Subject: Servo motor for our indexing tables

We build indexing tables for packaging lines and need a brushless permanent-magnet AC servo motor to drive them. It turns the table a quarter turn at a time, many times a minute, in both directions. We would take 3,000 a year.

It must give 7 N m continuously at 3,000 rpm and 21 N m peak for starting and stopping, with a rotor inertia below 0.0004 kg m2. A belt pulls the shaft with up to 450 N at the middle of its extension, and 220 N can act along the shaft either way. The bearings should last 15,000 hours at full speed under these loads. No holding brake is needed.

The motor bolts to a 300 mm aluminium plate in air of up to 40 C, without forced cooling. The lines are hosed down, so we need IP65 with the cables connected. Connectors must arrive protected from dirt.

Our machines have a NEMA 56C face: 114.3 mm pilot, 2.5 mm high, and four 3/8-16 bolts, screwed into the motor, on a 149.23 mm circle. The shaft must be 15.875 mm in diameter and reach 47.8 mm from the mounting face, with a 4.76 mm square key 38.1 mm long. Please stay within 140 mm square around the shaft, connectors excepted, and 250 mm behind the mounting face. One fitter lifts it overhead, so 9 kg is the limit.

The drives are already installed. They run from 230 V AC and give 10 A continuous and 30 A peak, with an adjustable limit. They expect six poles and a 5 V optical encoder with 2,000 lines, an index and commutation tracks, and have an input that must open when the winding overheats. The cables come from above and end in a threaded size 20-4 power plug, which includes the earth, and a bayonet size 16-26 feedback plug.

**Design reasoning**

The continuous rating is 7 N m × 314 rad/s = 2.2 kW with no fan, so heat sets the size of the active parts. The belt sets the drive-end bearing, and the table's quick indexing keeps the rotor slim. The drives fix the supply, the pole count and the feedback.

**Getting 7 N m into the square**

I choose a 50 mm stator bore and a 76 mm stack. The shear stress on the rotor surface is then 7 / (2π × 0.025² × 0.076) = 23 kPa, which is high but reasonable for a motor that cools through its frame. A 60 mm bore would need only 53 mm of stack, but inertia grows with the fourth power of diameter: the rotor would reach about 0.00043 kg m2, over the limit. At 50 mm the magnets and sleeve make 0.00026 and the whole rotor about 0.00032.

For six poles I take 18 slots with full-pitch coils. Nine slots with a coil round each tooth would shorten the end turns, but the winding factor falls from 1 to 0.87. The same torque then needs 15 per cent more ampere-turns, which also press harder on the magnets. The length limit lets me afford end turns that stand 20 mm beyond each end of the stack.

Each coil has 22 turns of 1.25 mm wire, six coils in series to a phase. With an estimated 1.3 mWb a pole this gives 63 V per 1,000 rpm, or 190 V at full speed. At 26 turns it would be 223 V, which leaves a 230 V drive almost nothing. Hot, the motor gives about 0.92 N m per ampere, so 7 N m takes 7.6 A. I set the drive's limit at 24 A for 21 N m. At 140 C that current sets an estimated 560 kA/m against magnets that bear 700; the drive's full 30 A would use up the margin, so the limit belongs on the commissioning sheet.

The laminations are 0.5 mm electrical steel M400-50A, 97 mm outside, with 4.6 mm teeth and a 6 mm yoke. Half a pole's flux in the yoke makes 0.65 mWb / (6 × 76 mm²) = 1.4 T. At 456,000 a year they are stamped in a progressive die. Aramid liners, wedges and separators insulate the winding.

**A body that leaves the corners to the bolts**

The four machine bolts sit in the corners of the flange. A round tube would clear them too, but even at the flange's full 127 mm it has only 400 mm of perimeter to give off heat. I use a 113 mm square with an 18.5 mm recess at each corner, which has about 450 mm. The square gives metal for end screws and flat sides, and a bolt that comes through the flange has 10 mm of air beside it.

This section is constant, so it is an extrusion in 6063-T6, sawn and bored. A die-cast barrel with 0.65 degrees of draft would lose 1.6 mm a side over its 138.3 mm. The housing is shrunk over the stack by 0.18 mm, on average 0.18/97 × 70,000 = 130 MPa of hoop stress, and more where the wall is thinnest. As 6063-T6 may yield at 170 MPa, that peak must be worked out at the tightest fit before release. About 0.07 mm remains at 120 C, which presses with about 8 MPa and at a friction of 0.1 holds some 900 N m against 21, so the stack needs no key.

The flange is 127 mm square, sand cast in A356, with every working face machined. The rear housing has a chamber, a bearing hub, ribs and a connector pad. Milling it from solid means hollowing a 2.4 kg block 3,000 times a year, so it is die-cast in A380 with one slide.

**Rotor and bearings**

Eighteen neodymium arcs, 4 mm thick, sit in three rows on a 40 mm S355 sleeve. Each row is turned 6.67 degrees from the last, a third of a slot, to cancel the main cogging. Spring pins between the magnets set these angles. At 3,000 rpm each 14.4 g magnet pulls outward with only 0.0144 × 314² × 0.022 = 31 N. Adhesive carries that, and an aramid band backs it up. The band measures 49 mm, which leaves 0.5 mm of running clearance. An aluminium ring at each end takes the balancing cuts.

The shaft is C45. At the inner end of the keyway, peak torque gives 29 MPa in shear and the belt 23 MPa in bending, about 56 MPa combined before the keyway's stress raising.

I locate the shaft at the front, where the load is. A locating bearing at the rear would let the extension move by the difference in growth between aluminium and steel, about 0.1 mm when warm. The bearing centres are 143 mm apart and the belt acts 38.9 mm ahead of the front one, so the front bearing carries 450 × 181.9/143 = 572 N and the rear 122 N. A 6204 is clamped in front by a steel plate. A 6203 slides at the rear against an 85 N wave spring.

**Encoder, cables and water**

The encoder is a bought hollow-shaft unit rated for 120 C, with bearings of its own. Its hub is clamped to a 9.52 mm stub, and a spring-steel tether stops the body turning while it follows the shaft. Slots in the tether give 10 degrees of trim either way to line it up with the magnets.

Both receptacles stand on the roof above the encoder, since the cables come from above. On the rear cover they would face the wrong way and, with their caps on, add about 21 mm of length. The three phase leads and the two from a 140 C thermostat pass an oval grommet and end in keyed plugs beside the encoder. The encoder's fifteen wires lie in a slack loop behind it. Earth runs from the power receptacle to its own screw on the bearing wall.

O-rings seal both spigots, a lip seal the shaft, and gaskets the cover and receptacles. The rear housing's M5 screws are driven from inside the chamber and pass outside the O-ring, so they need self-sealing heads. So do the receptacle screws, whose holes break into the chamber. Push-on caps protect the connectors in transit.

**Putting it together**

The stator is wound, varnished and baked, then the warm housing slides over it. The rotor is built with dead magnets, magnetised whole and balanced, then pressed into the flange's bearing. Its pull on the teeth is strong, so it enters the stator held by the flange in front and by a guide rod screwed into the stub behind. The rear housing, encoder, receptacles and cover follow. For service, the cover gives access to every plug and to the encoder without disturbing the rotor.

**Against the brief**

- Continuous torque: to be tested. Copper loses 3 × 7.6² × 0.74 = 128 W, and core and friction bring it to about 185 W. I estimate 105 C at the frame and 130 C in the winding. A bright, unpainted plate could bring 136 C, where a thermostat 5 C low would already stop the drive, so the buyer must be asked for a painted one. A frame at 105 C burns whoever touches it, so it carries a hot-surface warning on each side, and its instructions must ask for a barrier on the table that keeps hands off and lets the air through. The buyer has yet to agree to fit one.
- Peak torque and speed: to be tested. Back-EMF must be measured first, since more flux than estimated would eat the voltage margin, and 21 N m may not be available right up to 3,000 rpm. The speed where it ends is to be worked out from back-EMF and inductance, and compared with the table's cycle.
- Inertia: met, about 0.00032 kg m2 against 0.0004.
- Shaft loads: met for strength. Tripled for the keyway's notch, 56 MPa makes about 170, against some 220 that machined C45 bears in full reversal. A push above 85 N overcomes the spring and moves the shaft by the front bearing's play, about 0.15 mm.
- Bearing life: fatigue life is met. In the worst case, a pull, thrust is 220 + 85 = 305 N; the equivalent load of 0.56 × 572 + 1.8 × 305 = 870 N gives the 13.5 kN bearing about 21,000 hours. Grease life at the frame's heat is to be worked out from the grease's data against 15,000 hours, then tested.
- IP65: to be tested, with plugs mated. At 3 m/s the seal's lip would wear a groove in an unhardened track, so the track is induction hardened to at least 45 HRC, then ground.
- Machine face and shaft: drawn to the brief's sizes, with two points open. The seal's 19.9 mm track stands 3 mm out of the face, 0.5 mm beyond the pilot, before the 15.875 mm extension begins. The flange screws' counterbores nick the pilot's rim in four places: moved outward until they clear it, the screws would have only 1.3 mm of body between their threads and the corner recesses. We need the buyer's word that the pulley clears the track and that the nicked rim will do.
- Space: met, 127 mm square of 140 and 219 mm of 250 behind the face, cover screws included.
- Mass: met by estimate, 7.8 kg of 9.
- Drive and cables: met, with six poles, the specified encoder signals, a thermostat contact and both connector sizes; 7.6 A is within the 10 A available.
- Connector protection: met, with a cap on each.

design.py (build123d, millimetres) builds the pieces and their assembly, and ends with product, the parts list, where each made piece names the folder of its shop programs. Its other words: bodies: what moves as one, the first standing still; joins: how the copies of a body hold; joints: a tree, each at 0 in the pose drawn; cables: drawn only; order: each copy with the way it comes from, and how far; show: about six seconds of the product at work; stands: false if it is held, hung or bolted down; mounted: what a wall, door or bench holds; carries: the load of its use; yearly: how many are made in a year; spec: the ratings, loads, sizes and flows of such a product; drives: what moves each axis; tools: tool points with their payload. Part 1 of 2:

FILE: design.py
"""Brushless AC servo motor, four-inch frame: six poles, 7 N m, 3,000 rpm, optical encoder, no brake."""
import math

from build123d import *


# Round pieces have their own z along the shaft. A name in _AT is a place along the shaft: 0 at the mounting face, negative behind it.

# ---- Front flange: NEMA 56C pilot and bolt circle, holes 3/8-16 UNC
FLANGE_SQUARE = 127
FLANGE_THICK = 12.7
FLANGE_CORNER = 10
PILOT_D = 114.3
PILOT_HIGH = 2.5
BOLT_CIRCLE = 149.23
MOUNT_THREAD, MOUNT_PITCH = 9.525, 25.4 / 16
FACE_SCREW_CIRCLE = 120.6
FACE_SCREW_ANGLE = 56.5
COUNTERBORE_D = 9.5
COUNTERBORE_DEEP = 7
AXIS_HEIGHT = FLANGE_SQUARE / 2
LEAD_IN = 0.5
EDGE_BREAK = 0.3

# ---- Housing
BODY_SQUARE = 113
RECESS = 18.5
RECESS_ROOT = 9
BODY_EDGE = 0.8
GROOVE_WIDE = 1.6
GROOVE_PLACES = (-28.5, -21, 21, 28.5)
SEAM_AT = -151
HOUSING_LENGTH = -SEAM_AT - FLANGE_THICK
FRONT_REGISTER_D = 95
REAR_REGISTER_D = 98
REAR_REGISTER_DEEP = 9
SPIGOT_LONG, SPIGOT_PLAY = 7, 0.05
O_RING_CORD, O_GROOVE_WIDE, O_GROOVE_DEEP, O_GROOVE_LAND, O_RING_LEAD = 2, 2.65, 1.5, 2, 0.8
BODY_SCREW, BODY_SCREW_LONG, BODY_SCREW_HOLE, BODY_TAP_DRILL = 5, 16, 5.5, 4.2
BODY_TAP_DEEP, BODY_DRILL_DEEP = 13, 16
REAR_SCREW_CIRCLE, REAR_SCREW_ANGLES = 108, (31, 149, 211, 329)
DOWEL_D, DOWEL_LONG, DOWEL_PROUD = 3, 10, 3
DOWEL_SEAT_D, DOWEL_SEAT_DEEP, DOWEL_HOLE_D, DOWEL_HOLE_DEEP = 2.98, 7.5, 3.1, 3.5
DOWEL_DRILL, DOWEL_RADIUS, DOWEL_ANGLE = 2.8, 57, 300

# ---- Bearings (bore, outside, width, outside of the inner ring), bearing plate, retaining ring and seal
FRONT_BEARING, FRONT_BEARING_AT = (20, 47, 14, 28.6), -8  # 6204, locating
REAR_BEARING, REAR_BEARING_AT = (17, 40, 12, 24.4), -152  # 6203, floating
JOURNAL_OVER = 0.01  # k5
FLOAT_PLAY = 0.02  # H7
FRONT_SHOULDER_AT = FRONT_BEARING_AT - FRONT_BEARING[2]
PLATE_NIP = 0.15  # the outer ring stands so far proud of its boss, and the plate bears on the ring
FRONT_BOSS_D, FRONT_BOSS_AT = 61, FRONT_SHOULDER_AT + PLATE_NIP
PLATE_D, PLATE_BORE, PLATE_THICK, PLATE_SCREW_CIRCLE = 68, 41, 3, 55
PLATE_SCREW, PLATE_SCREW_LONG, PLATE_SCREW_HEAD, PLATE_SCREW_HOLE = 3, 10, 6.72, 3.4  # ISO 10642
PLATE_TAP_DRILL, PLATE_TAP_DEEP, PLATE_DRILL_DEEP = 2.5, 8.5, 10.5
POCKET_RADII, POCKET_FLOOR_AT, POCKET_CORNER, FLANGE_RIB, SAND_DRAFT = (33, 42.5), -9, 4, 6, 3
BEARING_SHOULDER_D = 37
SHAFT_RING_THICK, SHAFT_GROOVE_D, SHAFT_GROOVE_WIDE = 1.2, 19, 1.3  # DIN 471
SEAL_D, SEAL_WIDE, SEAL_AT, SEAL_OVER = 40, 7, 1.5, 0.2  # DIN 3760
SEAL_TRACK_D = 19.9  # within the seal's h11, and under the bearing's bore, which passes over it without touching
WAVE_D, WAVE_BORE, WAVE_THICK, WAVE_GAP, WAVE_ROOM, WAVE_DRAWN_IN = 39, 33, 0.5, 10, 3, 0.4  # the gap in degrees

# ---- Stator
STACK_D, STACK_BORE, STACK_AT = 97, 50, -48
LAMINATION_THICK, LAMINATIONS = 0.5, 152
STACK_LONG = LAMINATIONS * LAMINATION_THICK
STACK_SHRINK = 0.18  # the aluminium housing keeps 0.07 of it at 120 C
SLOTS, POLES = 18, 6
SLOT_PITCH = 360 / SLOTS
TOOTH_WIDE, SLOT_MOUTH, SLOT_TOP, SLOT_FLOOR, SLOT_CORNER = 4.6, 2.4, 26.2, 42.5, 0.6
WELD_NOTCHES, WELD_NOTCH_D = 3, 3
PAPER, PAPER_PLAY, CUFF = 0.25, 0.03, 2.5
LINER_TOP, WEDGE_TOP = SLOT_TOP + 0.1, SLOT_TOP + 3.5  # the wedge's legs lap the liner's between these radii
LAYER_SPLIT, LAYER_GAP, SEPARATOR_TURN = 36, 0.6, 359.5
COIL_STRAIGHT, COIL_SLANT, COIL_NOSE, COIL_ROUND = 3, 13, 4, 1
END_TURN_INSIDE, END_TURN_OUTSIDE, END_TURN_GAP = 27, 42.7, 0.55
PHASE_PAPER_SLANTED, PHASE_PAPER_PROUD = 0.45, 0.5
COIL_SPAN = 360 / POLES
COIL_TOP = SLOT_TOP + PAPER + 2 * PAPER_PLAY
COIL_FLOOR = SLOT_FLOOR - PAPER - 2 * PAPER_PLAY
STACK_MIDDLE = STACK_AT - STACK_LONG / 2
NOSE_AT = STACK_AT - STACK_LONG - COIL_STRAIGHT - COIL_SLANT - COIL_NOSE
LACING_WIDE, LACING_THICK = 3, 0.4
THERMOSTAT, THERMOSTAT_ANGLE, THERMOSTAT_AT = (3.4, 7, 9), 130, NOSE_AT + 3
SPLICE, SPLICE_ANGLE = (4.4, 8, 3), 30

# ---- Shaft: 5/8 inch extension with a 3/16 inch key to ANSI B17.1
SHAFT_D, SHAFT_END_AT, SHAFT_FILLET = 15.875, 47.8, 1.5
SHAFT_STEP_AT = 3
KEY_SQUARE, KEY_LONG, KEY_TIGHT, KEYWAY_FLOOR = 4.76, 38.1, 0.02, 13.1
KEY_ANGLE = 145
COLLAR_D, SLEEVE_SEAT_D, TAIL_D, STUB_D = 27, 24, 22, 9.52
ROTOR_PRESS, BALANCE_PRESS = 0.04, 0.07  # the aluminium rings lose 0.03 of theirs at 120 C
RELIEF_WIDE, RELIEF_DEEP = 1.3, 0.25
CENTRE_D, STUB_CENTRE_D, CENTRE_ANGLE = 3, 5, 60
STUB_SCREW, STUB_PITCH, STUB_SCREW_LONG, STUB_TAP_DEEP, STUB_DRILL_DEEP = 4, 0.7, 12, 11, 13.5

# ---- Rotor
SLEEVE_D, SLEEVE_AT = 40, STACK_AT - STACK_LONG
MAGNET_THICK, MAGNET_LONG, MAGNET_ARC, MAGNET_ROWS, BOND_LINE = 4, 25, 50, 3, 0.05
PIN_D, PIN_BORE, PIN_LONG, PIN_DEEP, PIN_TIGHT = 3, 1.8, 6, 3.5, 0.04
ROTOR_D = 49
BALANCE_D, BALANCE_THICK = 49.4, 5  # the rings lie outside the stack; on the way in, the rear one holds the band off the teeth
COLLAR_AT = STACK_AT + BALANCE_THICK
TAIL_AT = STACK_AT - STACK_LONG - BALANCE_THICK - 1

# ---- Rear housing and cover
REAR_LENGTH = 61.5
REAR_DRAFT, REAR_EDGE = 0.65, 1.5
CHAMBER_DRAFT, BOSS_DRAFT, PAD_DRAFT = 1.3, 2.6, 8
REAR_WALL, REAR_ROOF, REAR_FLOOR, CHAMBER_CORNER, CAST_FILLET = 3.5, 5.5, 5, 4, 1
ROOF_STEP, SPIGOT_BORE = -2, 90
HUB_D, HUB_HOLE_D, ENCODER_SEAT_AT = 47, 22, -170
SEAT_RIB, SEAT_TAP_DEEP, SEAT_DRILL_DEEP = 5.8, 7.5, 9.5
GROMMET_HIGH, GROMMET_STRAIGHT, GROMMET_HOLE_D, GROMMET_BORE, GROMMET_D, GROMMET_LIP = 35.5, 10, 12, 9, 15, 1.5  # oval, to let the stator's plugs through
EARTH_RADIUS, EARTH_ANGLE, EARTH_BOSS_D, EARTH_BOSS_HIGH = 38, 302, 9, 3
EARTH_SCREW, EARTH_SCREW_LONG, LUG_THICK, LUG_REACH, LUG_ANGLE = 4, 8, 0.8, 12, 30
LUG_BARREL_HIGH = 2.1
COVER_SCREW_CIRCLE, COVER_BOSS_D = 105, 7
COVER_SCREW, COVER_SCREW_LONG, COVER_SCREW_HOLE, COVER_TAP_DRILL = 3, 10, 3.4, 2.5
COVER_TAP_DEEP, COVER_DRILL_DEEP = 9, 11
COVER_THICK = 3
GASKET_THICK, GASKET_FITTED, GASKET_BORE = 1.5, 1.2, 95  # 40 Shore A, soft enough for four screws to squeeze it all round
WASHER_BORE, WASHER_D, WASHER_THICK, WASHER_TEETH = 3.2, 6, 0.4, 9  # DIN 6798 A
REAR_FACE_AT = SEAM_AT - REAR_LENGTH
FLOOR_AT = SEAM_AT - REAR_FLOOR

# ---- Encoder
ENCODER_D, ENCODER_HIGH, ENCODER_BOSS_HIGH = 53.3, 20.6, 21.3
ENCODER_FLOOR, ENCODER_BASE_HIGH, ENCODER_WALL, ENCODER_BEARING_D = 2.4, 6, 1.2, 22
ENCODER_HUB_D, ENCODER_HUB_END, ENCODER_OPENING_D, STUB_PROUD = 13, 2.5, 15, 17.5
DISC_D, DISC_THICK, DISC_HIGH = 42, 1.5, 7
BOARD_THICK, BOARD_HIGH = 1.6, 10
HEADER_OFFSET, HEADER_PITCH, PLUG, PLUG_SEAT, PLUG_GRIP = 17, 2, (18, 5, 9), 13.5, 0.04
TETHER_HIGH, TETHER_THICK, TETHER_SQUARE, TETHER_BORE, TETHER_ARM = 3, 0.3, 44, 34, 10
TETHER_CIRCLE, TETHER_TRIM, TETHER_FOOT, TETHER_REACH = 60.35, 20, 18, 33.7
ENCODER_AT = ENCODER_SEAT_AT - TETHER_HIGH
SMALL_SCREW, SMALL_PITCH, SMALL_SCREW_LONG, SMALL_SCREW_HOLE, SMALL_TAP_DRILL = 2.85, 0.635, 6.35, 3.1, 2.25  # 4-40 UNC x 1/4

# ---- Plugs on the stator's leads, and their sockets on each side of the encoder
SOCKET_RADIUS, SOCKET_ANGLE = 39, 18  # sockets and leads stand clear of the tether's feet over their whole trim
SOCKET_HIGH, SOCKET_WALL, SOCKET_EAR = 14, 1.2, (6, 2)
PHASE_PLUG = dict(side=1, ways=3, pitch=5.7, cavity=3, wide=16, thick=6, long=16, deep=10)
THERMOSTAT_PLUG = dict(side=-1, ways=2, pitch=3, cavity=1.6, wide=7, thick=4, long=14, deep=8)
PLUG_PLAY, PLUG_KEY, LATCH, LATCH_BELOW = 0.05, 1.8, (3, 0.45, 2), 3

# ---- Receptacles and their caps. Power: MIL-DTL-5015 shell 20, threaded. Feedback: MIL-DTL-26482 shell 16, with three bayonet studs
RECEPTACLE_AT = -188
POWER = dict(side=17, seat=59, base=38.1, thick=2.2, holes=29.4, barrel=31.75, long=19, stud=0, neck=0.7, tail=28.5, port=29.5, pin=2.4, cap=21.2, brim=37, wall=1.2)
FEEDBACK = dict(side=-20.5, seat=55.7, base=31, thick=1.6, holes=24.6, barrel=25.4, long=11.5, stud=1.4, neck=0, tail=22.2, port=23, pin=1, cap=19, brim=32, wall=0.9)
BASE_CORNER = 3.5
RECEPTACLE_SCREW_LONG = 7.9  # 4-40 UNC x 5/16
TAIL_LONG, CUP_LONG, INSERT_HIGH, BARREL_WALL = 7, 5, 5, 2.2
BRIDGE_WIDE, BRIDGE_THICK = 5, 0.6
SEAT_GASKET_THICK, SEAT_GASKET_FITTED = 0.8, 0.65
PAD_SQUARE, PAD_BLEND, SPOT_FACE_SQUARE = 40, 0.8, 32
PORT_FLOOR, ROOF_TAP_FLOOR, ROOF_DRILL_FLOOR = 48.5, 47.8, 46.5  # above the axis
POWER_PIN_CIRCLE, FEEDBACK_PIN_CIRCLES = 13, ((16.4, 15), (9.8, 9), (3.3, 2))  # inserts 20-4 and 16-26
NECK_HIGH = 4.2
STUD_D, STUD_BELOW, STUD_ANGLES = 2, 3.2, (90, 210, 330)
CAP_TOP, CAP_BRIM, CAP_RIM_HIGH, CAP_DRAFT, CAP_LOBE = 1.2, 1, 4.5, 0.8, 5
CAP_PLAY, CAP_FILLET, CAP_RIB = 0.05, 0.4, (2.4, 1.1)
NUB_DEEP, NUB_WIDE, NUB_LAND, NUB_RETURN, NUB_LEAD = 0.32, 3, 0.2, 20, 35

# ---- Plate and labels: length along the shaft, width, corner radius, thickness
RATING_PLATE, RATING_PLATE_AT = (69, 33, 1.5, 0.3), -112
SIDE_LABEL, SIDE_LABEL_AT, SIDE_LABEL_LOW = (13, 42, 0.5, 0.2), -189, 4
TOP_LABEL, TOP_LABEL_AT = (9, 35, 1.5, 0.2), -28.5
HEAT_LABEL, HEAT_LABEL_AT = (30, 30, 1.5, 0.2), -50  # one on each side, between the grooves

UP = (Align.CENTER, Align.CENTER, Align.MIN)
DOWN = (Align.CENTER, Align.CENTER, Align.MAX)


def polar(radius, angle):
    return radius * math.cos(math.radians(angle)), radius * math.sin(math.radians(angle))


def slope(angle):
    return math.tan(math.radians(angle))


def socket_place(size, across=0.0, up=0.0):
    """Where a point of a socket lies in the chamber; across and up count from its screw."""
    (x, y), (dx, dy) = polar(SOCKET_RADIUS + size["side"] * across, SOCKET_ANGLE), polar(up, SOCKET_ANGLE + 90)
    return size["side"] * (x + dx), y + dy


MOUNT_HOLES = [polar(BOLT_CIRCLE / 2, 45 + 90 * k) for k in range(4)]
FACE_SCREWS = [polar(FACE_SCREW_CIRCLE / 2, FACE_SCREW_ANGLE + 90 * k) for k in range(4)]
REAR_SCREWS = [polar(REAR_SCREW_CIRCLE / 2, angle) for angle in REAR_SCREW_ANGLES]
COVER_SCREWS = [polar(COVER_SCREW_CIRCLE / 2, 45 + 90 * k) for k in range(4)]
PLATE_SCREWS = [polar(PLATE_SCREW_CIRCLE / 2, 45 + 90 * k) for k in range(4)]
TETHER_SCREWS = [(way * TETHER_CIRCLE / 2, 0) for way in (1, -1)]
SOCKET_SCREWS = [socket_place(size) for size in (PHASE_PLUG, THERMOSTAT_PLUG)]
DOWEL = polar(DOWEL_RADIUS, DOWEL_ANGLE)
EARTH = polar(EARTH_RADIUS, EARTH_ANGLE)
NOTCH_ANGLES = [90 + 360 / WELD_NOTCHES * k for k in range(WELD_NOTCHES)]
POWER_PINS = [polar(POWER_PIN_CIRCLE / 2, 45 - 90 * k) for k in range(4)]  # A, B, C and D, clockwise from the key on +y
FEEDBACK_PINS = [polar(circle / 2, 360 / count * k) for circle, count in FEEDBACK_PIN_CIRCLES for k in range(count)]
# three rows of magnets, each turned a third of a slot against the last to cancel cogging; a pin stands in each gap
MAGNET_PLACES = [(STACK_AT - MAGNET_LONG - row * (STACK_LONG - MAGNET_LONG) / (MAGNET_ROWS - 1), 360 / POLES * pole + row * SLOT_PITCH / MAGNET_ROWS) for row in range(MAGNET_ROWS) for pole in range(POLES)]
PIN_PLACES = [(at + MAGNET_LONG / 2, angle - (360 / POLES - MAGNET_ARC) / 2) for at, angle in MAGNET_PLACES]


def base_holes(shell):
    return [(a * shell["holes"] / 2, b * shell["holes"] / 2) for a, b in ((1, 1), (-1, 1), (-1, -1), (1, -1))]


# ================================================================ sketches

def chamfered(corners):
    """The points of a half section whose corners are (r, z), or (r, z, chamfer)."""
    points = []
    for k, (r, z, *size) in enumerate(corners):
        if not any(size):
            points.append((r, z))
            continue
        for other in (corners[k - 1], corners[(k + 1) % len(corners)]):
            share = size[0] / math.dist((r, z), other[:2])
            points.append((r + (other[0] - r) * share, z + (other[1] - z) * share))
    return points


def half_section(corners):
    """The sketch that is revolved about z."""
    with BuildSketch(Plane.XZ) as section:
        with BuildLine():
            Polyline(*chamfered(corners), close=True)
        make_face()
    return section.sketch


def ring_section(bore, outside, thick, edge=EDGE_BREAK):
    return half_section([(bore / 2, 0, edge), (outside / 2, 0, edge), (outside / 2, thick, edge), (bore / 2, thick, edge)])


def rounded_outline(corners, plane=Plane.XY):
    """A closed sketch through corners (x, y, radius)."""
    with BuildSketch(plane) as outline:
        with BuildLine():
            Polyline(*[corner[:2] for corner in corners], close=True)
        make_face()
        for x, y, radius in corners:
            if radius:
                fillet(outline.vertices().sort_by_distance((x, y, 0))[0], radius)
    return outline.sketch


def body_corners(inset=0.0, edge=BODY_EDGE):
    """The square with its four recessed corners, counter-clockwise."""
    half, ear = BODY_SQUARE / 2 - inset, BODY_SQUARE / 2 - RECESS - inset
    quarter, corners = [(half, ear, edge), (ear, ear, RECESS_ROOT + inset), (ear, half, edge)], []
    for _ in range(4):
        corners += quarter
        quarter = [(-y, x, radius) for x, y, radius in quarter]
    return corners


COVER_OUTLINE = body_corners(edge=REAR_EDGE)


def slot_half_width(radius, inset=0.0):
    """Slots taper, so that the teeth between them have parallel sides."""
    return radius * slope(SLOT_PITCH / 2) - (TOOTH_WIDE / 2 + inset) / math.cos(math.radians(SLOT_PITCH / 2))


def slot_corners(top, floor, inset=0.0, top_round=0.0, floor_round=0.0):
    """The part of the slot on +x that lies between two radii."""
    narrow, wide = slot_half_width(top, inset), slot_half_width(floor, inset)
    return [(top, -narrow, top_round), (floor, -wide, floor_round), (floor, wide, floor_round), (top, narrow, top_round)]


def end_turn_section(inside, outside):
    """A coil's share of the ring between two radii, on +x: one slot pitch, less the gap for the phase paper."""
    with BuildSketch() as section:
        with BuildLine():
            arcs = [ThreePointArc(*[polar(r, way * (SLOT_PITCH / 2 - math.degrees(END_TURN_GAP / 2 / r))) for way in (-1, 0, 1)]) for r in (inside, outside)]
            for end in (0, 1):
                Line(arcs[0] @ end, arcs[1] @ end)
        make_face()
        fillet(section.vertices(), COIL_ROUND)
    return section.sketch


def slant_sections(section, foot, angle):
    """A section on its way from the slot at this angle, where z = foot, up to the nose on +x."""
    return [Pos(0, 0, foot + COIL_SLANT * k / 4) * Rot(Z=angle * (1 - k / 4)) * section for k in range(5)]


def drilled_section(d, deep, thread=0.0, thread_deep=0.0, point=140):
    """A blind hole down from z = 0 with its drill point, its thread at the major diameter and a chamfered mouth."""
    mouth = (thread or d) / 2
    steps = [(mouth, -thread_deep), (d / 2, -thread_deep)] if thread else []
    return half_section([(0, 0), (mouth + EDGE_BREAK, 0), (mouth, -EDGE_BREAK), *steps, (d / 2, -deep), (0, -deep - d / 2 / slope(point / 2))])


def blind_hole(*sizes, **more):
    with BuildPart() as hole:
        revolve(drilled_section(*sizes, **more), Axis.Z)
    return hole.part


def spigot_corners(register_d, root, way):
    """A spigot with its O-ring groove, from its root at z = root along way (1 or -1)."""
    r, floor = (register_d - SPIGOT_PLAY) / 2, register_d / 2 - O_GROOVE_DEEP
    near, far = root + way * O_GROOVE_LAND, root + way * (O_GROOVE_LAND + O_GROOVE_WIDE)
    return [(r, root), (r, near), (floor, near), (floor, far), (r, far), (r, root + way * SPIGOT_LONG, LEAD_IN)]


# ================================================================ frame

def flange_pockets(stock=0.0):
    # four pockets between bearing boss and spigot, which leave a rib toward each corner
    mouth = -FLANGE_THICK - SPIGOT_LONG - stock
    grow = stock * slope(SAND_DRAFT)
    with BuildPart() as pockets:
        with BuildSketch(Plane.XY.offset(mouth)) as outline:
            Circle(POCKET_RADII[1] + grow)
            Circle(POCKET_RADII[0] - grow, mode=Mode.SUBTRACT)
            for angle in (45, 135):
                Rectangle(FLANGE_SQUARE, FLANGE_RIB - 2 * grow, rotation=angle, mode=Mode.SUBTRACT)
            fillet(outline.vertices(), POCKET_CORNER + grow)
        extrude(amount=POCKET_FLOOR_AT - mouth, taper=SAND_DRAFT)
        fillet(pockets.edges().group_by(Axis.Z)[-1], 3)
    return pockets.part


def make_front_flange():
    bearing_r, seal_floor = FRONT_BEARING[1] / 2, SEAL_AT - SEAL_WIDE
    with BuildPart() as flange:
        with BuildSketch():
            RectangleRounded(FLANGE_SQUARE, FLANGE_SQUARE, FLANGE_CORNER)
        extrude(amount=-FLANGE_THICK)
        chamfer(flange.edges().group_by(Axis.Z)[-1] + flange.edges().group_by(Axis.Z)[0], EDGE_BREAK)
        revolve(half_section([(0, 0), (PILOT_D / 2, 0), (PILOT_D / 2, PILOT_HIGH, EDGE_BREAK), (0, PILOT_HIGH)]), Axis.Z)
        # spigot and bearing boss
        revolve(half_section([(0, -FLANGE_THICK), *spigot_corners(FRONT_REGISTER_D, -FLANGE_THICK, -1), (FRONT_BOSS_D / 2, -FLANGE_THICK - SPIGOT_LONG),
                              (FRONT_BOSS_D / 2, FRONT_BOSS_AT, LEAD_IN), (0, FRONT_BOSS_AT)]), Axis.Z)
        add(flange_pockets(), mode=Mode.SUBTRACT)
        # seal seat, shoulder and bearing seat
        revolve(half_section([
            (0, PILOT_HIGH), (SEAL_D / 2 + LEAD_IN, PILOT_HIGH), (SEAL_D / 2, PILOT_HIGH - LEAD_IN), (SEAL_D / 2, seal_floor),
            (BEARING_SHOULDER_D / 2, seal_floor), (BEARING_SHOULDER_D / 2, FRONT_BEARING_AT), (bearing_r, FRONT_BEARING_AT),
            (bearing_r, FRONT_BOSS_AT + LEAD_IN), (bearing_r + LEAD_IN, FRONT_BOSS_AT), (0, FRONT_BOSS_AT)]), Axis.Z, mode=Mode.SUBTRACT)
        with Locations(*MOUNT_HOLES):
            CounterSinkHole(MOUNT_THREAD / 2, MOUNT_THREAD / 2 + LEAD_IN, FLANGE_THICK, 90)
        with Locations(*FACE_SCREWS):
            CounterBoreHole(BODY_SCREW_HOLE / 2, COUNTERBORE_D / 2, COUNTERBORE_DEEP, FLANGE_THICK)
        with Locations(Pos(*DOWEL, -FLANGE_THICK) * Rot(X=180)):
            add(blind_hole(DOWEL_HOLE_D, DOWEL_HOLE_DEEP), mode=Mode.SUBTRACT)
        with Locations(*[Pos(*at, FRONT_BOSS_AT) * Rot(X=180) for at in PLATE_SCREWS]):
            add(blind_hole(PLATE_TAP_DRILL, PLATE_DRILL_DEEP, PLATE_SCREW, PLATE_TAP_DEEP), mode=Mode.SUBTRACT)
    return flange.part


def make_bearing_plate():
    # clamps the locating bearing's outer ring against its shoulder; sunk heads keep clear of the end turns
    with BuildPart() as plate:
        with BuildSketch():
            Circle(PLATE_D / 2)
            Circle(PLATE_BORE / 2, mode=Mode.SUBTRACT)
        extrude(amount=PLATE_THICK)
        with Locations(*[(*at, PLATE_THICK) for at in PLATE_SCREWS]):
            CounterSinkHole(PLATE_SCREW_HOLE / 2, PLATE_SCREW_HEAD / 2, PLATE_THICK, 90)
    return plate.part


def housing_bore():
    """From the rear face forward: rear register, stator seat, shoulder, front register."""
    seat_r, shoulder = (STACK_D - STACK_SHRINK) / 2, STACK_AT - SEAM_AT
    return [(REAR_REGISTER_D / 2 + O_RING_LEAD, 0), (REAR_REGISTER_D / 2, 2 * O_RING_LEAD), (REAR_REGISTER_D / 2, REAR_REGISTER_DEEP), (seat_r, REAR_REGISTER_DEEP + 2),
            (seat_r, shoulder), (FRONT_REGISTER_D / 2, shoulder), (FRONT_REGISTER_D / 2, HOUSING_LENGTH - 2 * O_RING_LEAD), (FRONT_REGISTER_D / 2 + O_RING_LEAD, HOUSING_LENGTH)]


def housing_section():
    # the outside of the extrusion
    with BuildSketch() as section:
        add(rounded_outline(body_corners()))
        with PolarLocations(BODY_SQUARE / 2, 4), Locations(*[(0, place) for place in GROOVE_PLACES]):
            Circle(GROOVE_WIDE / 2, mode=Mode.SUBTRACT)
    return section.sketch


def make_housing():
    """z = 0 is the rear face."""
    with BuildPart() as housing:
        extrude(housing_section(), HOUSING_LENGTH, (0, 0, 1))
        revolve(half_section([(0, 0), *housing_bore(), (0, HOUSING_LENGTH)]), Axis.Z, mode=Mode.SUBTRACT)
        for face, screws in ((lambda at: Pos(*at, HOUSING_LENGTH), FACE_SCREWS), (lambda at: Pos(*at) * Rot(X=180), REAR_SCREWS)):
            with Locations(*map(face, screws)):
                add(blind_hole(BODY_TAP_DRILL, BODY_DRILL_DEEP, BODY_SCREW, BODY_TAP_DEEP), mode=Mode.SUBTRACT)
            with Locations(face(DOWEL)):
                add(blind_hole(DOWEL_DRILL, DOWEL_SEAT_DEEP + 0.6, DOWEL_SEAT_D, DOWEL_SEAT_DEEP), mode=Mode.SUBTRACT)
    return housing.part


def roof_plane(shell, high):
    """Level, at a receptacle's middle, in the rear housing's coordinates."""
    return Plane((shell["side"], high, RECEPTACLE_AT - SEAM_AT), x_dir=(1, 0, 0), z_dir=(0, 1, 0))


def encoder_chamber(stock=0.0):
    # the room behind the bearing wall, with hub, rib and bosses standing in it
    mouth, seat, floor = -REAR_LENGTH - stock, ENCODER_SEAT_AT - SEAM_AT - stock, -REAR_FLOOR
    # the roof is thicker under the feedback receptacle, for its screws
    walls, thin, thick = body_corners(REAR_WALL, CHAMBER_CORNER), BODY_SQUARE / 2 - REAR_WALL, BODY_SQUARE / 2 - REAR_ROOF
    walls[3:4] = [(ROOF_STEP, thin, CHAMBER_CORNER), (ROOF_STEP - CHAMBER_CORNER, thick, CHAMBER_CORNER), (walls[3][0], thick, CHAMBER_CORNER)]
    with BuildPart() as chamber:
        with BuildSketch(Plane.XY.offset(mouth)) as opening:
            add(rounded_outline(walls))
            with Locations(*COVER_SCREWS):
                Circle(COVER_BOSS_D / 2, mode=Mode.SUBTRACT)
            fillet([v for v in opening.vertices() if min(math.dist((v.X, v.Y), at) for at in COVER_SCREWS) < COVER_BOSS_D / 2 + 0.01], 3)
        extrude(amount=floor - mouth, taper=CHAMBER_DRAFT)
        with BuildSketch(Plane.XY.offset(floor)) as hub:
            grow = (floor - seat) * slope(BOSS_DRAFT)
            Circle(HUB_D / 2 + grow)
            # the rib runs level through the tether's screws, then turns up to the sockets'
            for ends in (TETHER_SCREWS, *zip(TETHER_SCREWS, SOCKET_SCREWS)):
                SlotArc(Edge.make_line(*ends), SEAT_RIB + 2 * grow)
            fillet([v for v in hub.vertices() if abs(abs(v.Y) - SEAT_RIB / 2 - grow) < 0.01 and abs(v.X) < TETHER_CIRCLE / 2 - 0.01], 1.5)
        extrude(amount=seat - floor, taper=BOSS_DRAFT, mode=Mode.SUBTRACT)
        with Locations((*EARTH, floor)):
            Cone(EARTH_BOSS_D / 2, EARTH_BOSS_D / 2 + EARTH_BOSS_HIGH * slope(2 * BOSS_DRAFT), EARTH_BOSS_HIGH, align=DOWN, mode=Mode.SUBTRACT)
        fillet(chamber.faces().sort_by(Axis.Z)[-1].edges(), CAST_FILLET)
    return chamber.part


def rear_body(stock=0.0):
    """The outside of the rear housing with its pad, and stock on the faces that are machined."""
    foot = BODY_SQUARE / 2 - 1
    with BuildPart() as body:
        extrude(rounded_outline(COVER_OUTLINE, Plane.XY.offset(-REAR_LENGTH - stock)), REAR_LENGTH + 2 * stock, (0, 0, 1), taper=REAR_DRAFT)
        with BuildSketch(roof_plane(POWER, foot)):
            RectangleRounded(PAD_SQUARE, PAD_SQUARE, BASE_CORNER + 1)
        extrude(amount=POWER["seat"] + stock - foot, taper=PAD_DRAFT)
        fillet([e for e in body.edges(Select.NEW) if e.bounding_box().max.Y < BODY_SQUARE / 2], PAD_BLEND)
    return body.part


def rear_bearing_bore():
    r, floor = (REAR_BEARING[1] + FLOAT_PLAY) / 2, REAR_BEARING_AT - SEAM_AT - REAR_BEARING[2] - WAVE_ROOM
    return [(r + LEAD_IN, 0), (r, -LEAD_IN), (r, floor), (HUB_HOLE_D / 2, floor), (HUB_HOLE_D / 2, ENCODER_SEAT_AT - SEAM_AT)]


def make_rear_housing():
    """z = 0 is the face that meets the housing."""
    seat = ENCODER_SEAT_AT - SEAM_AT
    with BuildPart() as rear:
        add(rear_body())
        add(encoder_chamber(), mode=Mode.SUBTRACT)
        # spigot and bearing seat
        revolve(half_section([(SPIGOT_BORE / 2 - CAST_FILLET, 0), *spigot_corners(REAR_REGISTER_D, 0, 1),
                              (SPIGOT_BORE / 2 + SPIGOT_LONG * slope(BOSS_DRAFT), SPIGOT_LONG), (SPIGOT_BORE / 2, CAST_FILLET)]), Axis.Z)
        revolve(half_section([(0, 0), *rear_bearing_bore(), (0, seat)]), Axis.Z, mode=Mode.SUBTRACT)
        # holes in the bearing wall
        for places, d, deep in ((REAR_SCREWS, BODY_SCREW_HOLE, REAR_FLOOR + 1), ([EARTH], EARTH_SCREW, REAR_FLOOR + EARTH_BOSS_HIGH)):
            with Locations(*places):
                Cylinder(d / 2, deep, align=DOWN, mode=Mode.SUBTRACT)
        with BuildSketch(), Locations((0, GROMMET_HIGH)):
            SlotCenterToCenter(GROMMET_STRAIGHT, GROMMET_HOLE_D)
        extrude(amount=-REAR_FLOOR - 1, mode=Mode.SUBTRACT)
        with Locations(DOWEL):
            add(blind_hole(DOWEL_HOLE_D, DOWEL_HOLE_DEEP), mode=Mode.SUBTRACT)
        with Locations(*[Pos(*at, seat) * Rot(X=180) for at in TETHER_SCREWS + SOCKET_SCREWS]):
            add(blind_hole(SMALL_TAP_DRILL, SEAT_DRILL_DEEP, SMALL_SCREW, SEAT_TAP_DEEP), mode=Mode.SUBTRACT)
        with Locations(*[Pos(*at, -REAR_LENGTH) * Rot(X=180) for at in COVER_SCREWS]):
            add(blind_hole(COVER_TAP_DRILL, COVER_DRILL_DEEP, COVER_SCREW, COVER_TAP_DEEP), mode=Mode.SUBTRACT)
        # a level seat for the feedback receptacle, open to the side
        with BuildSketch(roof_plane(FEEDBACK, FEEDBACK["seat"])):
            with Locations((-BASE_CORNER, 0)):
                RectangleRounded(SPOT_FACE_SQUARE + 2 * BASE_CORNER, SPOT_FACE_SQUARE, BASE_CORNER)
        extrude(amount=2, mode=Mode.SUBTRACT)
        for shell in (POWER, FEEDBACK):
            with BuildSketch(roof_plane(shell, shell["seat"])):
                Circle(shell["port"] / 2)
            extrude(amount=PORT_FLOOR - shell["seat"], mode=Mode.SUBTRACT)
            with Locations(roof_plane(shell, shell["seat"])), Locations(*base_holes(shell)):
                add(blind_hole(SMALL_TAP_DRILL, shell["seat"] - ROOF_DRILL_FLOOR, SMALL_SCREW, shell["seat"] - ROOF_TAP_FLOOR), mode=Mode.SUBTRACT)
    return rear.part


def make_rear_cover():
    with BuildPart() as cover:
        with BuildSketch():
            add(rounded_outline(COVER_OUTLINE))
            with Locations(*COVER_SCREWS):
                Circle(COVER_SCREW_HOLE / 2, mode=Mode.SUBTRACT)
        extrude(amount=COVER_THICK)
    return cover.part


def make_cover_gasket():
    with BuildPart() as gasket:
        with BuildSketch():
            add(rounded_outline(COVER_OUTLINE))
            Circle(GASKET_BORE / 2, mode=Mode.SUBTRACT)
            with Locations(*COVER_SCREWS):
                Circle(COVER_SCREW_HOLE / 2, mode=Mode.SUBTRACT)
        extrude(amount=GASKET_THICK)
    return gasket.part


# ================================================================ stator

def make_lamination():
    # the strip is bought fully annealed and insulated on both sides
    with BuildPart() as lamination:
        with BuildSketch():
            Circle(STACK_D / 2)
            Circle(STACK_BORE / 2, mode=Mode.SUBTRACT)
            with PolarLocations(0, SLOTS):
                add(rounded_outline(slot_corners(SLOT_TOP, SLOT_FLOOR, 0, 0, SLOT_CORNER)), mode=Mode.SUBTRACT)
            with PolarLocations(SLOT_TOP, SLOTS):
                Rectangle(2 * SLOT_MOUTH, SLOT_MOUTH, mode=Mode.SUBTRACT)
            # these notches line the stack up, and the weld beads lie in them
            with Locations(*[polar(STACK_D / 2, angle) for angle in NOTCH_ANGLES]):
                Circle(WELD_NOTCH_D / 2, mode=Mode.SUBTRACT)
        extrude(amount=LAMINATION_THICK)
    return lamination.part


def make_slot_liner():
    outer, inner = PAPER_PLAY, PAPER_PLAY + PAPER
    outside = slot_corners(LINER_TOP, SLOT_FLOOR - outer, outer, 0, SLOT_CORNER - outer)
    inside = slot_corners(LINER_TOP, SLOT_FLOOR - inner, inner, 0, SLOT_CORNER - inner)
    with BuildPart() as liner:
        extrude(rounded_outline(outside + inside[::-1]), STACK_LONG / 2 + CUFF, both=True)
    return liner.part


def make_slot_wedge():
    """A channel that closes the slot's mouth; its legs stand inside the liner's."""
    outer, inner = PAPER_PLAY, PAPER_PLAY + PAPER
    outside = slot_corners(SLOT_TOP + outer, WEDGE_TOP, inner + outer, SLOT_CORNER - outer)
    inside = slot_corners(SLOT_TOP + inner, WEDGE_TOP, 2 * inner, SLOT_CORNER - inner)
    with BuildPart() as wedge:
        extrude(rounded_outline(outside[2:] + outside[:2] + inside[1::-1] + inside[:1:-1]), STACK_LONG / 2 + CUFF, both=True)
    return wedge.part


def make_coil():
    """Down the top of one slot and back along the floor of the third next. Its noses lie on +x."""
    # 22 turns, drawn as one bundle with 40 mm2 or more square to the wire
    lined, straight = PAPER + 2 * PAPER_PLAY, STACK_LONG / 2 + COIL_STRAIGHT
    over, under = LAYER_SPLIT - LAYER_GAP / 2, LAYER_SPLIT + LAYER_GAP / 2
    top = slot_corners(COIL_TOP, over, lined + PAPER + PAPER_PLAY, COIL_ROUND, COIL_ROUND), end_turn_section(END_TURN_INSIDE, over), -COIL_SPAN / 2
    bottom = slot_corners(under, COIL_FLOOR, lined, COIL_ROUND, COIL_ROUND), end_turn_section(under, END_TURN_OUTSIDE), COIL_SPAN / 2
    nose = Pos(0, 0, straight + COIL_SLANT) * end_turn_section(END_TURN_INSIDE, END_TURN_OUTSIDE)
    with BuildPart() as coil:
        extrude(nose, COIL_NOSE, (0, 0, 1))
        chamfer(coil.edges().group_by(Axis.Z)[-1], LEAD_IN)
        for layer, section, angle in (top, bottom):
            loft(slant_sections(section, straight, angle))
            extrude(rounded_outline(layer, Plane.XY.rotated((0, 0, angle))), straight, (0, 0, 1))
        mirror(about=Plane.XY)
    return coil.part


def make_phase_paper(way):
    """Between two neighbouring coils: a slit leaf whose legs follow the two layers. z = 0 is where the slants begin; way: 1 at the front, -1 at the rear."""
    legs = (END_TURN_INSIDE, LAYER_SPLIT - LAYER_GAP / 2, -COIL_SPAN / 2), (LAYER_SPLIT + LAYER_GAP / 2, END_TURN_OUTSIDE, COIL_SPAN / 2)
    half = PHASE_PAPER_SLANTED / 2
    with BuildPart() as paper:
        with Locations(((END_TURN_INSIDE + END_TURN_OUTSIDE) / 2, 0, COIL_SLANT)):
            Box(END_TURN_OUTSIDE - END_TURN_INSIDE + 2 * PHASE_PAPER_PROUD, PAPER, COIL_NOSE + PHASE_PAPER_PROUD, align=UP)
        for inside, outside, angle in legs:
            loft(slant_sections(rounded_outline([(inside, -half, 0), (outside, -half, 0), (outside, half, 0), (inside, half, 0)]), 0, angle))
        if way < 0:
            mirror(about=Plane.XY, mode=Mode.REPLACE)
    return paper.part


def make_phase_separator():
    with BuildPart() as separator:
        revolve(ring_section(2 * LAYER_SPLIT, 2 * (LAYER_SPLIT + PAPER), COIL_SLANT, 0), Axis.Z, SEPARATOR_TURN)
    return separator.part


def make_lacing():
    with BuildPart() as lacing:
        revolve(ring_section(2 * END_TURN_OUTSIDE + 0.1, 2 * (END_TURN_OUTSIDE + LACING_THICK) + 0.1, LACING_WIDE, 0.1), Axis.Z)
    return lacing.part


def make_thermostat():
    with BuildPart() as thermostat:
        Box(*THERMOSTAT, align=(Align.MIN, Align.CENTER, Align.MIN))
        fillet(thermostat.edges().filter_by(Axis.Z), 1)
    return thermostat.part


def make_star_splice():
    with BuildPart() as splice:
        Box(*SPLICE, align=DOWN)
        fillet(splice.edges().filter_by(Axis.Y), 1)
    return splice.part


# ================================================================ rotor

TRACK_END_AT = FRONT_BEARING_AT + SHAFT_GROOVE_WIDE
STUB_AT = REAR_BEARING_AT - REAR_BEARING[2] - 1
STUB_END_AT = ENCODER_SEAT_AT - STUB_PROUD
FRONT_JOURNAL_D, REAR_JOURNAL_D = FRONT_BEARING[0] + JOURNAL_OVER, REAR_BEARING[0] + JOURNAL_OVER
ROTOR_SEAT_D = SLEEVE_SEAT_D + ROTOR_PRESS
BALANCE_BORE = ROTOR_SEAT_D - BALANCE_PRESS
# grooves: diameter at the floor, from, to; the retaining ring's, then the grinding reliefs
SHAFT_GROOVES = [(SHAFT_GROOVE_D, FRONT_BEARING_AT, TRACK_END_AT),
                 (FRONT_BEARING[0] - 2 * RELIEF_DEEP, FRONT_SHOULDER_AT, FRONT_SHOULDER_AT + RELIEF_WIDE),
                 (SLEEVE_SEAT_D - 2 * RELIEF_DEEP, COLLAR_AT - RELIEF_WIDE, COLLAR_AT),
                 (REAR_BEARING[0] - 2 * RELIEF_DEEP, REAR_BEARING_AT - RELIEF_WIDE, REAR_BEARING_AT),
                 (STUB_D - 2 * RELIEF_DEEP, STUB_AT - RELIEF_WIDE, STUB_AT)]


def shaft_corners(stock=0.0):
    """From the drive end to the encoder stub, with stock on the seats that are ground."""
    steps = [(SHAFT_D / 2 + stock, SHAFT_END_AT, SHAFT_STEP_AT), (SEAL_TRACK_D / 2 + stock, SHAFT_STEP_AT, TRACK_END_AT)]
    tail = [(ROTOR_SEAT_D / 2 + stock, COLLAR_AT, TAIL_AT), (TAIL_D / 2, TAIL_AT, REAR_BEARING_AT), (REAR_JOURNAL_D / 2 + stock, REAR_BEARING_AT, STUB_AT), (STUB_D / 2 + stock, STUB_AT, STUB_END_AT)]
    return [*[c for r, front, back in steps for c in ((r, front, LEAD_IN), (r, back))],
            (FRONT_JOURNAL_D / 2 + stock, FRONT_BEARING_AT), (FRONT_JOURNAL_D / 2 + stock, FRONT_SHOULDER_AT),
            (COLLAR_D / 2, FRONT_SHOULDER_AT, EDGE_BREAK), (COLLAR_D / 2, COLLAR_AT, EDGE_BREAK),
            *[c for r, front, back in tail for c in ((r, front), (r, back, LEAD_IN))]]


def make_shaft():
    """z = 0 is level with the mounting face; the keyway lies on +x."""
    centre = CENTRE_D / 2 / slope(CENTRE_ANGLE / 2)
    with BuildPart() as shaft:
        revolve(half_section([(0, SHAFT_END_AT - centre), (CENTRE_D / 2, SHAFT_END_AT), *shaft_corners(), (0, STUB_END_AT)]), Axis.Z)
        # a tapped centre hole, for the encoder's screw and for the guide rod that draws the rotor into the stator
        with Locations(Pos(0, 0, STUB_END_AT) * Rot(X=180)):
            add(blind_hole(STUB_SCREW - STUB_PITCH, STUB_DRILL_DEEP, STUB_SCREW, STUB_TAP_DEEP), mode=Mode.SUBTRACT)
            CounterSinkHole(STUB_SCREW / 2, STUB_CENTRE_D / 2, STUB_TAP_DEEP, CENTRE_ANGLE)
        fillet([e for e in shaft.edges().filter_by(GeomType.CIRCLE) if abs(e.arc_center.Z - SHAFT_STEP_AT) < 0.01 and abs(e.radius - SHAFT_D / 2) < 0.01], SHAFT_FILLET)
        for d, back, front in SHAFT_GROOVES:
            revolve(half_section([(d / 2, back), (COLLAR_D / 2, back), (COLLAR_D / 2, front), (d / 2, front)]), Axis.Z, mode=Mode.SUBTRACT)
        with BuildSketch(Plane.YZ.offset(KEYWAY_FLOOR - SHAFT_D / 2)):
            with Locations((0, SHAFT_END_AT)):
                SlotCenterToCenter(2 * KEY_LONG, KEY_SQUARE - KEY_TIGHT, rotation=90)
        extrude(amount=KEY_SQUARE, mode=Mode.SUBTRACT)
    return shaft.part


def make_key():
    with BuildPart() as key:
        Box(KEY_SQUARE, KEY_SQUARE, KEY_LONG, align=(Align.MIN, Align.CENTER, Align.MAX))
        chamfer(key.edges(), EDGE_BREAK)
    return key.part


def make_rotor_sleeve():
    """z = 0 is its rear face."""
    with BuildPart() as sleeve:
        revolve(ring_section(SLEEVE_SEAT_D, SLEEVE_D, STACK_LONG, LEAD_IN), Axis.Z)
        with Locations(*[Rot(Z=angle) * Pos(SLEEVE_D / 2 + BOND_LINE, 0, at - SLEEVE_AT) * Rot(Y=90) for at, angle in PIN_PLACES]):
            add(blind_hole(PIN_D, PIN_DEEP + BOND_LINE, point=118), mode=Mode.SUBTRACT)
    return sleeve.part


def make_magnet_pin():
    """Each magnet lies between two of these, which set the pole pitch and the step between rows."""
    with BuildPart() as pin:
        revolve(ring_section(PIN_BORE, PIN_D + PIN_TIGHT, PIN_LONG, 0.2), Axis.Z)
        Box(PIN_D, EDGE_BREAK, PIN_LONG, align=(Align.MIN, Align.CENTER, Align.MIN), mode=Mode.SUBTRACT)
    return pin.part


def make_balance_ring():
    with BuildPart() as ring:
        revolve(ring_section(BALANCE_BORE, BALANCE_D, BALANCE_THICK, LEAD_IN), Axis.Z)
    return ring.part


def make_magnet():
    bore = SLEEVE_D + 2 * BOND_LINE
    with BuildPart() as magnet:
        revolve(ring_section(bore, bore + 2 * MAGNET_THICK, MAGNET_LONG, 0.2), Axis.Z, MAGNET_ARC)
    return magnet.part


def make_rotor_band():
    with BuildPart() as band:
        with BuildSketch():
            Circle(ROTOR_D / 2)
            Circle(SLEEVE_D / 2 + BOND_LINE + MAGNET_THICK + 0.02, mode=Mode.SUBTRACT)
        extrude(amount=STACK_LONG)
    return band.part


# ================================================================ bearings, rings and seals

def ball_track(bore, outside):
    """Radius of the balls' circle, and of a ball."""
    return (bore + outside) / 4, (outside - bore) * 0.15


def make_inner_ring(bore, outside, wide, shoulder):
    circle, ball = ball_track(bore, outside)
    with BuildPart() as ring:
        revolve(ring_section(bore, shoulder, wide, LEAD_IN), Axis.Z)
        with Locations((0, 0, wide / 2)):
            Torus(circle, ball + 0.02, mode=Mode.SUBTRACT)
    return ring.part


def make_outer_ring(bore, outside, wide, shoulder):
    """With two shields that lie a little below its faces."""
    # the row of balls is drawn as one ring
    circle, ball = ball_track(bore, outside)
    rim, sunk = 2 * circle - shoulder / 2, 0.5
    with BuildPart() as ring:
        revolve(ring_section(2 * rim, outside, wide, LEAD_IN), Axis.Z)
        for low in (sunk, wide - 2 * sunk):
            revolve(half_section([(shoulder / 2 + 0.1, low), (rim + 0.2, low), (rim + 0.2, low + sunk), (shoulder / 2 + 0.1, low + sunk)]), Axis.Z)
        with Locations((0, 0, wide / 2)):
            Torus(circle, ball)
    return ring.part


def make_shaft_circlip():
    r = SHAFT_GROOVE_D / 2
    with BuildPart() as ring:
        with BuildSketch():
            with Locations((0, -0.5)):
                Circle(r + 2.1)
            with Locations(*[polar(r + 2, 90 + turn) for turn in (-14, 14)]):
                Circle(2.1)
                Circle(1, mode=Mode.SUBTRACT)
            Circle(r, mode=Mode.SUBTRACT)
            with Locations((0, r)):
                Rectangle(1.6, r, mode=Mode.SUBTRACT)
        extrude(amount=SHAFT_RING_THICK)
    return ring.part


def make_wave_spring():
    # one open turn of flat wire with three waves, 5.1 high when free; its 85 N preload both bearings, and the front one takes the thrust either way.
    rise, angles = (WAVE_ROOM + WAVE_DRAWN_IN - WAVE_THICK) / 2, list(range(WAVE_GAP // 2, 360, WAVE_GAP))
    rims = [Edge.make_spline([(*polar(d / 2, a), rise * math.sin(math.radians(3 * a)) - WAVE_THICK / 2) for a in angles], parameters=angles) for d in (WAVE_BORE, WAVE_D)]
    with BuildPart() as spring:
        add(Solid.extrude(Face.make_surface_from_curves(*rims), (0, 0, WAVE_THICK)))
    return spring.part

def make_shaft_seal():
    """z = 0 is its outer face; the lip points to the bearing."""
    r, lip = (SEAL_D + SEAL_OVER) / 2, SEAL_TRACK_D / 2 - 0.15
    with BuildPart() as seal:
        revolve(half_section([(r, 0, EDGE_BREAK), (r, -SEAL_WIDE, LEAD_IN), (r - 2, -SEAL_WIDE), (r - 2, -2.2), (lip + 3, -2.2), (lip + 2.6, -5.8), (lip + 1, -5.8), (lip, -4.8), (lip, -4.5),
                              (lip + 1.2, -2), (lip + 0.4, -0.4), (lip + 1.2, -0.4), (lip + 2.4, -0.8), (r - 4.5, -0.8), (r - 4, 0)]), Axis.Z)
    return seal.part


def make_o_ring(register_d):
    with BuildPart() as ring:
        Torus(register_d / 2 - O_GROOVE_DEEP + O_RING_CORD / 2, O_RING_CORD / 2)
    return ring.part


def make_grommet():
    """z = 0 is the front of the bearing wall."""
    with BuildPart() as grommet:
        for low, high, d in ((0, GROMMET_LIP, GROMMET_D), (-REAR_FLOOR, REAR_FLOOR, GROMMET_HOLE_D), (-REAR_FLOOR - GROMMET_LIP, GROMMET_LIP, GROMMET_D)):
            with BuildSketch(Plane.XY.offset(low)):
                SlotCenterToCenter(GROMMET_STRAIGHT, d)
                SlotCenterToCenter(GROMMET_STRAIGHT, GROMMET_BORE, mode=Mode.SUBTRACT)
            extrude(amount=high)
        chamfer(grommet.edges().group_by(Axis.Z)[0] + grommet.edges().group_by(Axis.Z)[-1], LEAD_IN)
    return grommet.part


# ================================================================ encoder, standing on z = 0

def make_encoder_base():
    # it rides on the hub on two ball bearings of its own, which hold the sensor centred and gapped over the disc; they are drawn as a plain boss
    r, bore = ENCODER_D / 2, ENCODER_HUB_D / 2 + FLOAT_PLAY
    with BuildPart() as base:
        revolve(half_section([(bore, 0), (r, 0, EDGE_BREAK), (r, ENCODER_BASE_HIGH), (r - ENCODER_WALL, ENCODER_BASE_HIGH), (r - ENCODER_WALL, BOARD_HIGH),
                              (DISC_D / 2 + 1.5, BOARD_HIGH), (DISC_D / 2 + 1.5, ENCODER_FLOOR), (ENCODER_BEARING_D / 2, ENCODER_FLOOR),
                              (ENCODER_BEARING_D / 2, ENCODER_BASE_HIGH), (bore, ENCODER_BASE_HIGH)]), Axis.Z)
        # the light source under the disc
        with Locations((DISC_D / 2 - 4, 0, ENCODER_FLOOR)):
            Cylinder(2.5, DISC_HIGH - ENCODER_FLOOR - 1, align=UP)
    return base.part


def make_encoder_tether():
    """z = 0 is the seat. A spring-steel gimbal: two slotted feet on the seat, two tabs riveted under the base.
    It holds the encoder against turning, follows the shaft's run-out and growth, and passes little heat."""
    frame, edge = (TETHER_HIGH - TETHER_THICK) / 2, TETHER_SQUARE / 2
    outward_and_up = (Align.MIN, Align.CENTER, Align.MIN)
    with BuildPart() as tether:
        with BuildSketch(Plane.XY.offset(frame)):
            RectangleRounded(TETHER_SQUARE, TETHER_SQUARE, TETHER_SQUARE / 2 - TETHER_ARM)
            Circle(TETHER_BORE / 2, mode=Mode.SUBTRACT)
        extrude(amount=TETHER_THICK)
        for start, low, level, reach, wide in ((0, 0, 0, TETHER_REACH, TETHER_FOOT), (90, frame, TETHER_HIGH - TETHER_THICK, ENCODER_D / 2 - 1, TETHER_ARM)):
            with PolarLocations(edge, 2, start):
                with Locations((0, 0, low)):
                    Box(TETHER_THICK, TETHER_ARM, frame + TETHER_THICK, align=outward_and_up)
                with Locations((0, 0, level)):
                    Box(reach - edge, wide, TETHER_THICK, align=outward_and_up)
        with BuildSketch(), PolarLocations(0, 2):
            SlotArc(Edge.make_circle(TETHER_CIRCLE / 2, start_angle=-TETHER_TRIM / 2, end_angle=TETHER_TRIM / 2), SMALL_SCREW_HOLE)
        extrude(amount=TETHER_THICK, mode=Mode.SUBTRACT)
    return tether.part


def make_encoder_board():
    top = BOARD_HIGH + BOARD_THICK
    with BuildPart() as board:
        with BuildSketch(Plane.XY.offset(BOARD_HIGH)):
            Circle(ENCODER_D / 2 - ENCODER_WALL - 0.2)
            Circle(ENCODER_OPENING_D / 2, mode=Mode.SUBTRACT)
        extrude(amount=BOARD_THICK)
        # sensor over the tracks, comparators and RS-422 line drivers
        with Locations((DISC_D / 2 - 4, 0, BOARD_HIGH)):
            Box(7, 7, 0.8, align=DOWN)
        with Locations((0, 0, top)), PolarLocations(HEADER_OFFSET, 4, -20, 280):
            Box(4, 10, 1.5, align=UP)
        # keyed 16-pin header
        with Locations((0, HEADER_OFFSET, top)):
            Box(PLUG[0] + 2, PLUG[1] + 2, ENCODER_HIGH - top - 1.5, align=UP)
        with Locations((0, HEADER_OFFSET, PLUG_SEAT)):
            add(make_encoder_plug(PLUG_GRIP), mode=Mode.SUBTRACT)
    return board.part


def make_encoder_cover():
    r = ENCODER_D / 2
    with BuildPart() as cover:
        revolve(half_section([(r, ENCODER_BASE_HIGH), (r, ENCODER_HIGH, 1), (10, ENCODER_HIGH), (10, ENCODER_BOSS_HIGH), (5, ENCODER_BOSS_HIGH), (5, ENCODER_HIGH - ENCODER_WALL),
                              (r - ENCODER_WALL, ENCODER_HIGH - ENCODER_WALL), (r - ENCODER_WALL, ENCODER_BASE_HIGH)]), Axis.Z)
        with Locations((0, HEADER_OFFSET, ENCODER_HIGH)):
            Box(PLUG[0] + 3, PLUG[1] + 3, 3 * ENCODER_WALL, mode=Mode.SUBTRACT)
    return cover.part


def make_encoder_hub():
    """With its glass disc. Its blind bore seats on the end of the stub, and one screw along the axis clamps it there."""
    bore, r, mouth, floor = STUB_D / 2 + 0.01, ENCODER_HUB_D / 2, 1 - TETHER_HIGH, STUB_PROUD - TETHER_HIGH
    with BuildPart() as hub:
        revolve(half_section([(bore, mouth, EDGE_BREAK), (r, mouth), (r, DISC_HIGH), (DISC_D / 2, DISC_HIGH), (DISC_D / 2, DISC_HIGH + DISC_THICK), (r, DISC_HIGH + DISC_THICK),
                              (r, floor + ENCODER_HUB_END), (STUB_SCREW / 2 + 0.15, floor + ENCODER_HUB_END), (STUB_SCREW / 2 + 0.15, floor), (bore, floor)]), Axis.Z)
    return hub.part


def make_encoder_plug(thinner=0.0):
    with BuildPart() as plug:
        Box(PLUG[0], PLUG[1] - thinner, PLUG[2], align=UP)
        with Locations((0, PLUG[1] / 2)):
            Box(3, 1.2, PLUG[2], align=UP)
        with Locations((0, 0, PLUG[2])), GridLocations(HEADER_PITCH, HEADER_PITCH, 8, 2):
            Box(1.4, 1.4, 2, align=DOWN, mode=Mode.SUBTRACT)
    return plug.part


# ================================================================ plugs on the stator's leads

def plug_outline(size, grow=0.0, plane=Plane.XY):
    """One corner is rounded further than the others, which keys it."""
    x, y = size["wide"] / 2 + grow, size["thick"] / 2 + grow
    return rounded_outline([(x, -y, PLUG_KEY + grow), (x, y, EDGE_BREAK + grow), (-x, y, EDGE_BREAK + grow), (-x, -y, EDGE_BREAK + grow)], plane)


def make_plug(size):
    """z = 0 is its nose; the latch lies on +y."""
    # with its crimp contacts as one solid
    face, catch = size["thick"] / 2, size["deep"] - LATCH_BELOW
    with BuildPart() as plug:
        extrude(plug_outline(size), size["long"], (0, 0, 1))
        chamfer(plug.edges().group_by(Axis.Z)[0], 0.2)
        extrude(rounded_outline([(face, catch - LATCH[2], 0), (face + LATCH[1], catch - EDGE_BREAK, 0), (face + LATCH[1], catch, 0), (face, catch, 0)], Plane.YZ), LATCH[0] / 2, both=True)
        with Locations((0, 0, size["long"])), GridLocations(size["pitch"], 0, size["ways"], 1):
            Box(size["cavity"], size["cavity"], 2, align=DOWN, mode=Mode.SUBTRACT)
    return plug.part


def make_socket(size):
    """The origin is the screw hole in its ear, on the seat; its mouth faces the cover."""
    # with its crimp contacts as one solid
    middle, face = Plane((0, SOCKET_HIGH, 0)), size["thick"] / 2 + PLUG_PLAY
    with BuildPart() as socket:
        with BuildSketch():
            with Locations((0, SOCKET_HIGH / 2)):
                SlotCenterToCenter(SOCKET_HIGH, SOCKET_EAR[0], rotation=90)
            Circle(SMALL_SCREW_HOLE / 2, mode=Mode.SUBTRACT)
        extrude(amount=SOCKET_EAR[1])
        extrude(plug_outline(size, SOCKET_WALL, middle), size["long"], (0, 0, 1))
        extrude(plug_outline(size, PLUG_PLAY, middle.offset(size["long"])), size["deep"], (0, 0, -1), mode=Mode.SUBTRACT)
        chamfer(socket.faces().sort_by(Axis.Z)[-1].inner_wires()[0].edges(), EDGE_BREAK)
        # the latch's window
        with Locations((0, SOCKET_HIGH + face, size["long"] - LATCH_BELOW + PLUG_PLAY)):
            Box(LATCH[0] + 0.4, 2 * SOCKET_WALL, LATCH[2] + 0.4, align=DOWN, mode=Mode.SUBTRACT)
        with Locations(middle), GridLocations(size["pitch"], 0, size["ways"], 1):
            Box(size["cavity"], size["cavity"], 2, align=UP, mode=Mode.SUBTRACT)
    return socket.part


# ================================================================ receptacles, standing on their bases

def make_receptacle(shell, pins):
    # shell and insulating insert are one solid, and the power barrel is drawn without its coupling thread
    r, base, top = shell["barrel"] / 2, shell["thick"], shell["thick"] + shell["long"]
    neck = [(r - shell["neck"], 1), (r - shell["neck"], base + NECK_HIGH - shell["neck"]), (r, base + NECK_HIGH)] if shell["neck"] else [(r, 1)]
    with BuildPart() as receptacle:
        with BuildSketch():
            RectangleRounded(shell["base"], shell["base"], BASE_CORNER)
            with Locations(*base_holes(shell)):
                Circle(SMALL_SCREW_HOLE / 2, mode=Mode.SUBTRACT)
        extrude(amount=base)
        revolve(half_section([(0, -TAIL_LONG), (shell["tail"] / 2, -TAIL_LONG, LEAD_IN), (shell["tail"] / 2, 1), *neck,
                              (r, top, LEAD_IN), (r - BARREL_WALL, top), (r - BARREL_WALL, INSERT_HIGH), (0, INSERT_HIGH)]), Axis.Z)
        # bayonet studs, key and contact cavities
        if shell["stud"]:
            with Locations(*[Rot(Z=angle) * Pos(r + shell["stud"], 0, top - STUD_BELOW) * Rot(Y=90) for angle in STUD_ANGLES]):
                Cylinder(STUD_D / 2, shell["stud"] + 1, align=DOWN)
        with Locations((0, r - BARREL_WALL, INSERT_HIGH)):
            Box(1.6, 2, top - INSERT_HIGH - 1, align=UP)
        with Locations(*pins):
            Hole(shell["pin"] / 2 + 0.3, top)
    return receptacle.part


def make_earth_bridge():
    # part of the power receptacle: it bonds contact D, at its origin, to the shell
    with BuildPart() as bridge:
        with BuildSketch():
            Circle(BRIDGE_WIDE / 2)
            Rectangle((POWER["tail"] - POWER_PIN_CIRCLE) / 2 - 1, BRIDGE_WIDE, align=(Align.MIN, Align.CENTER))
            Circle(POWER["pin"] / 2 + 0.3, mode=Mode.SUBTRACT)
        extrude(amount=-BRIDGE_THICK)
    return bridge.part
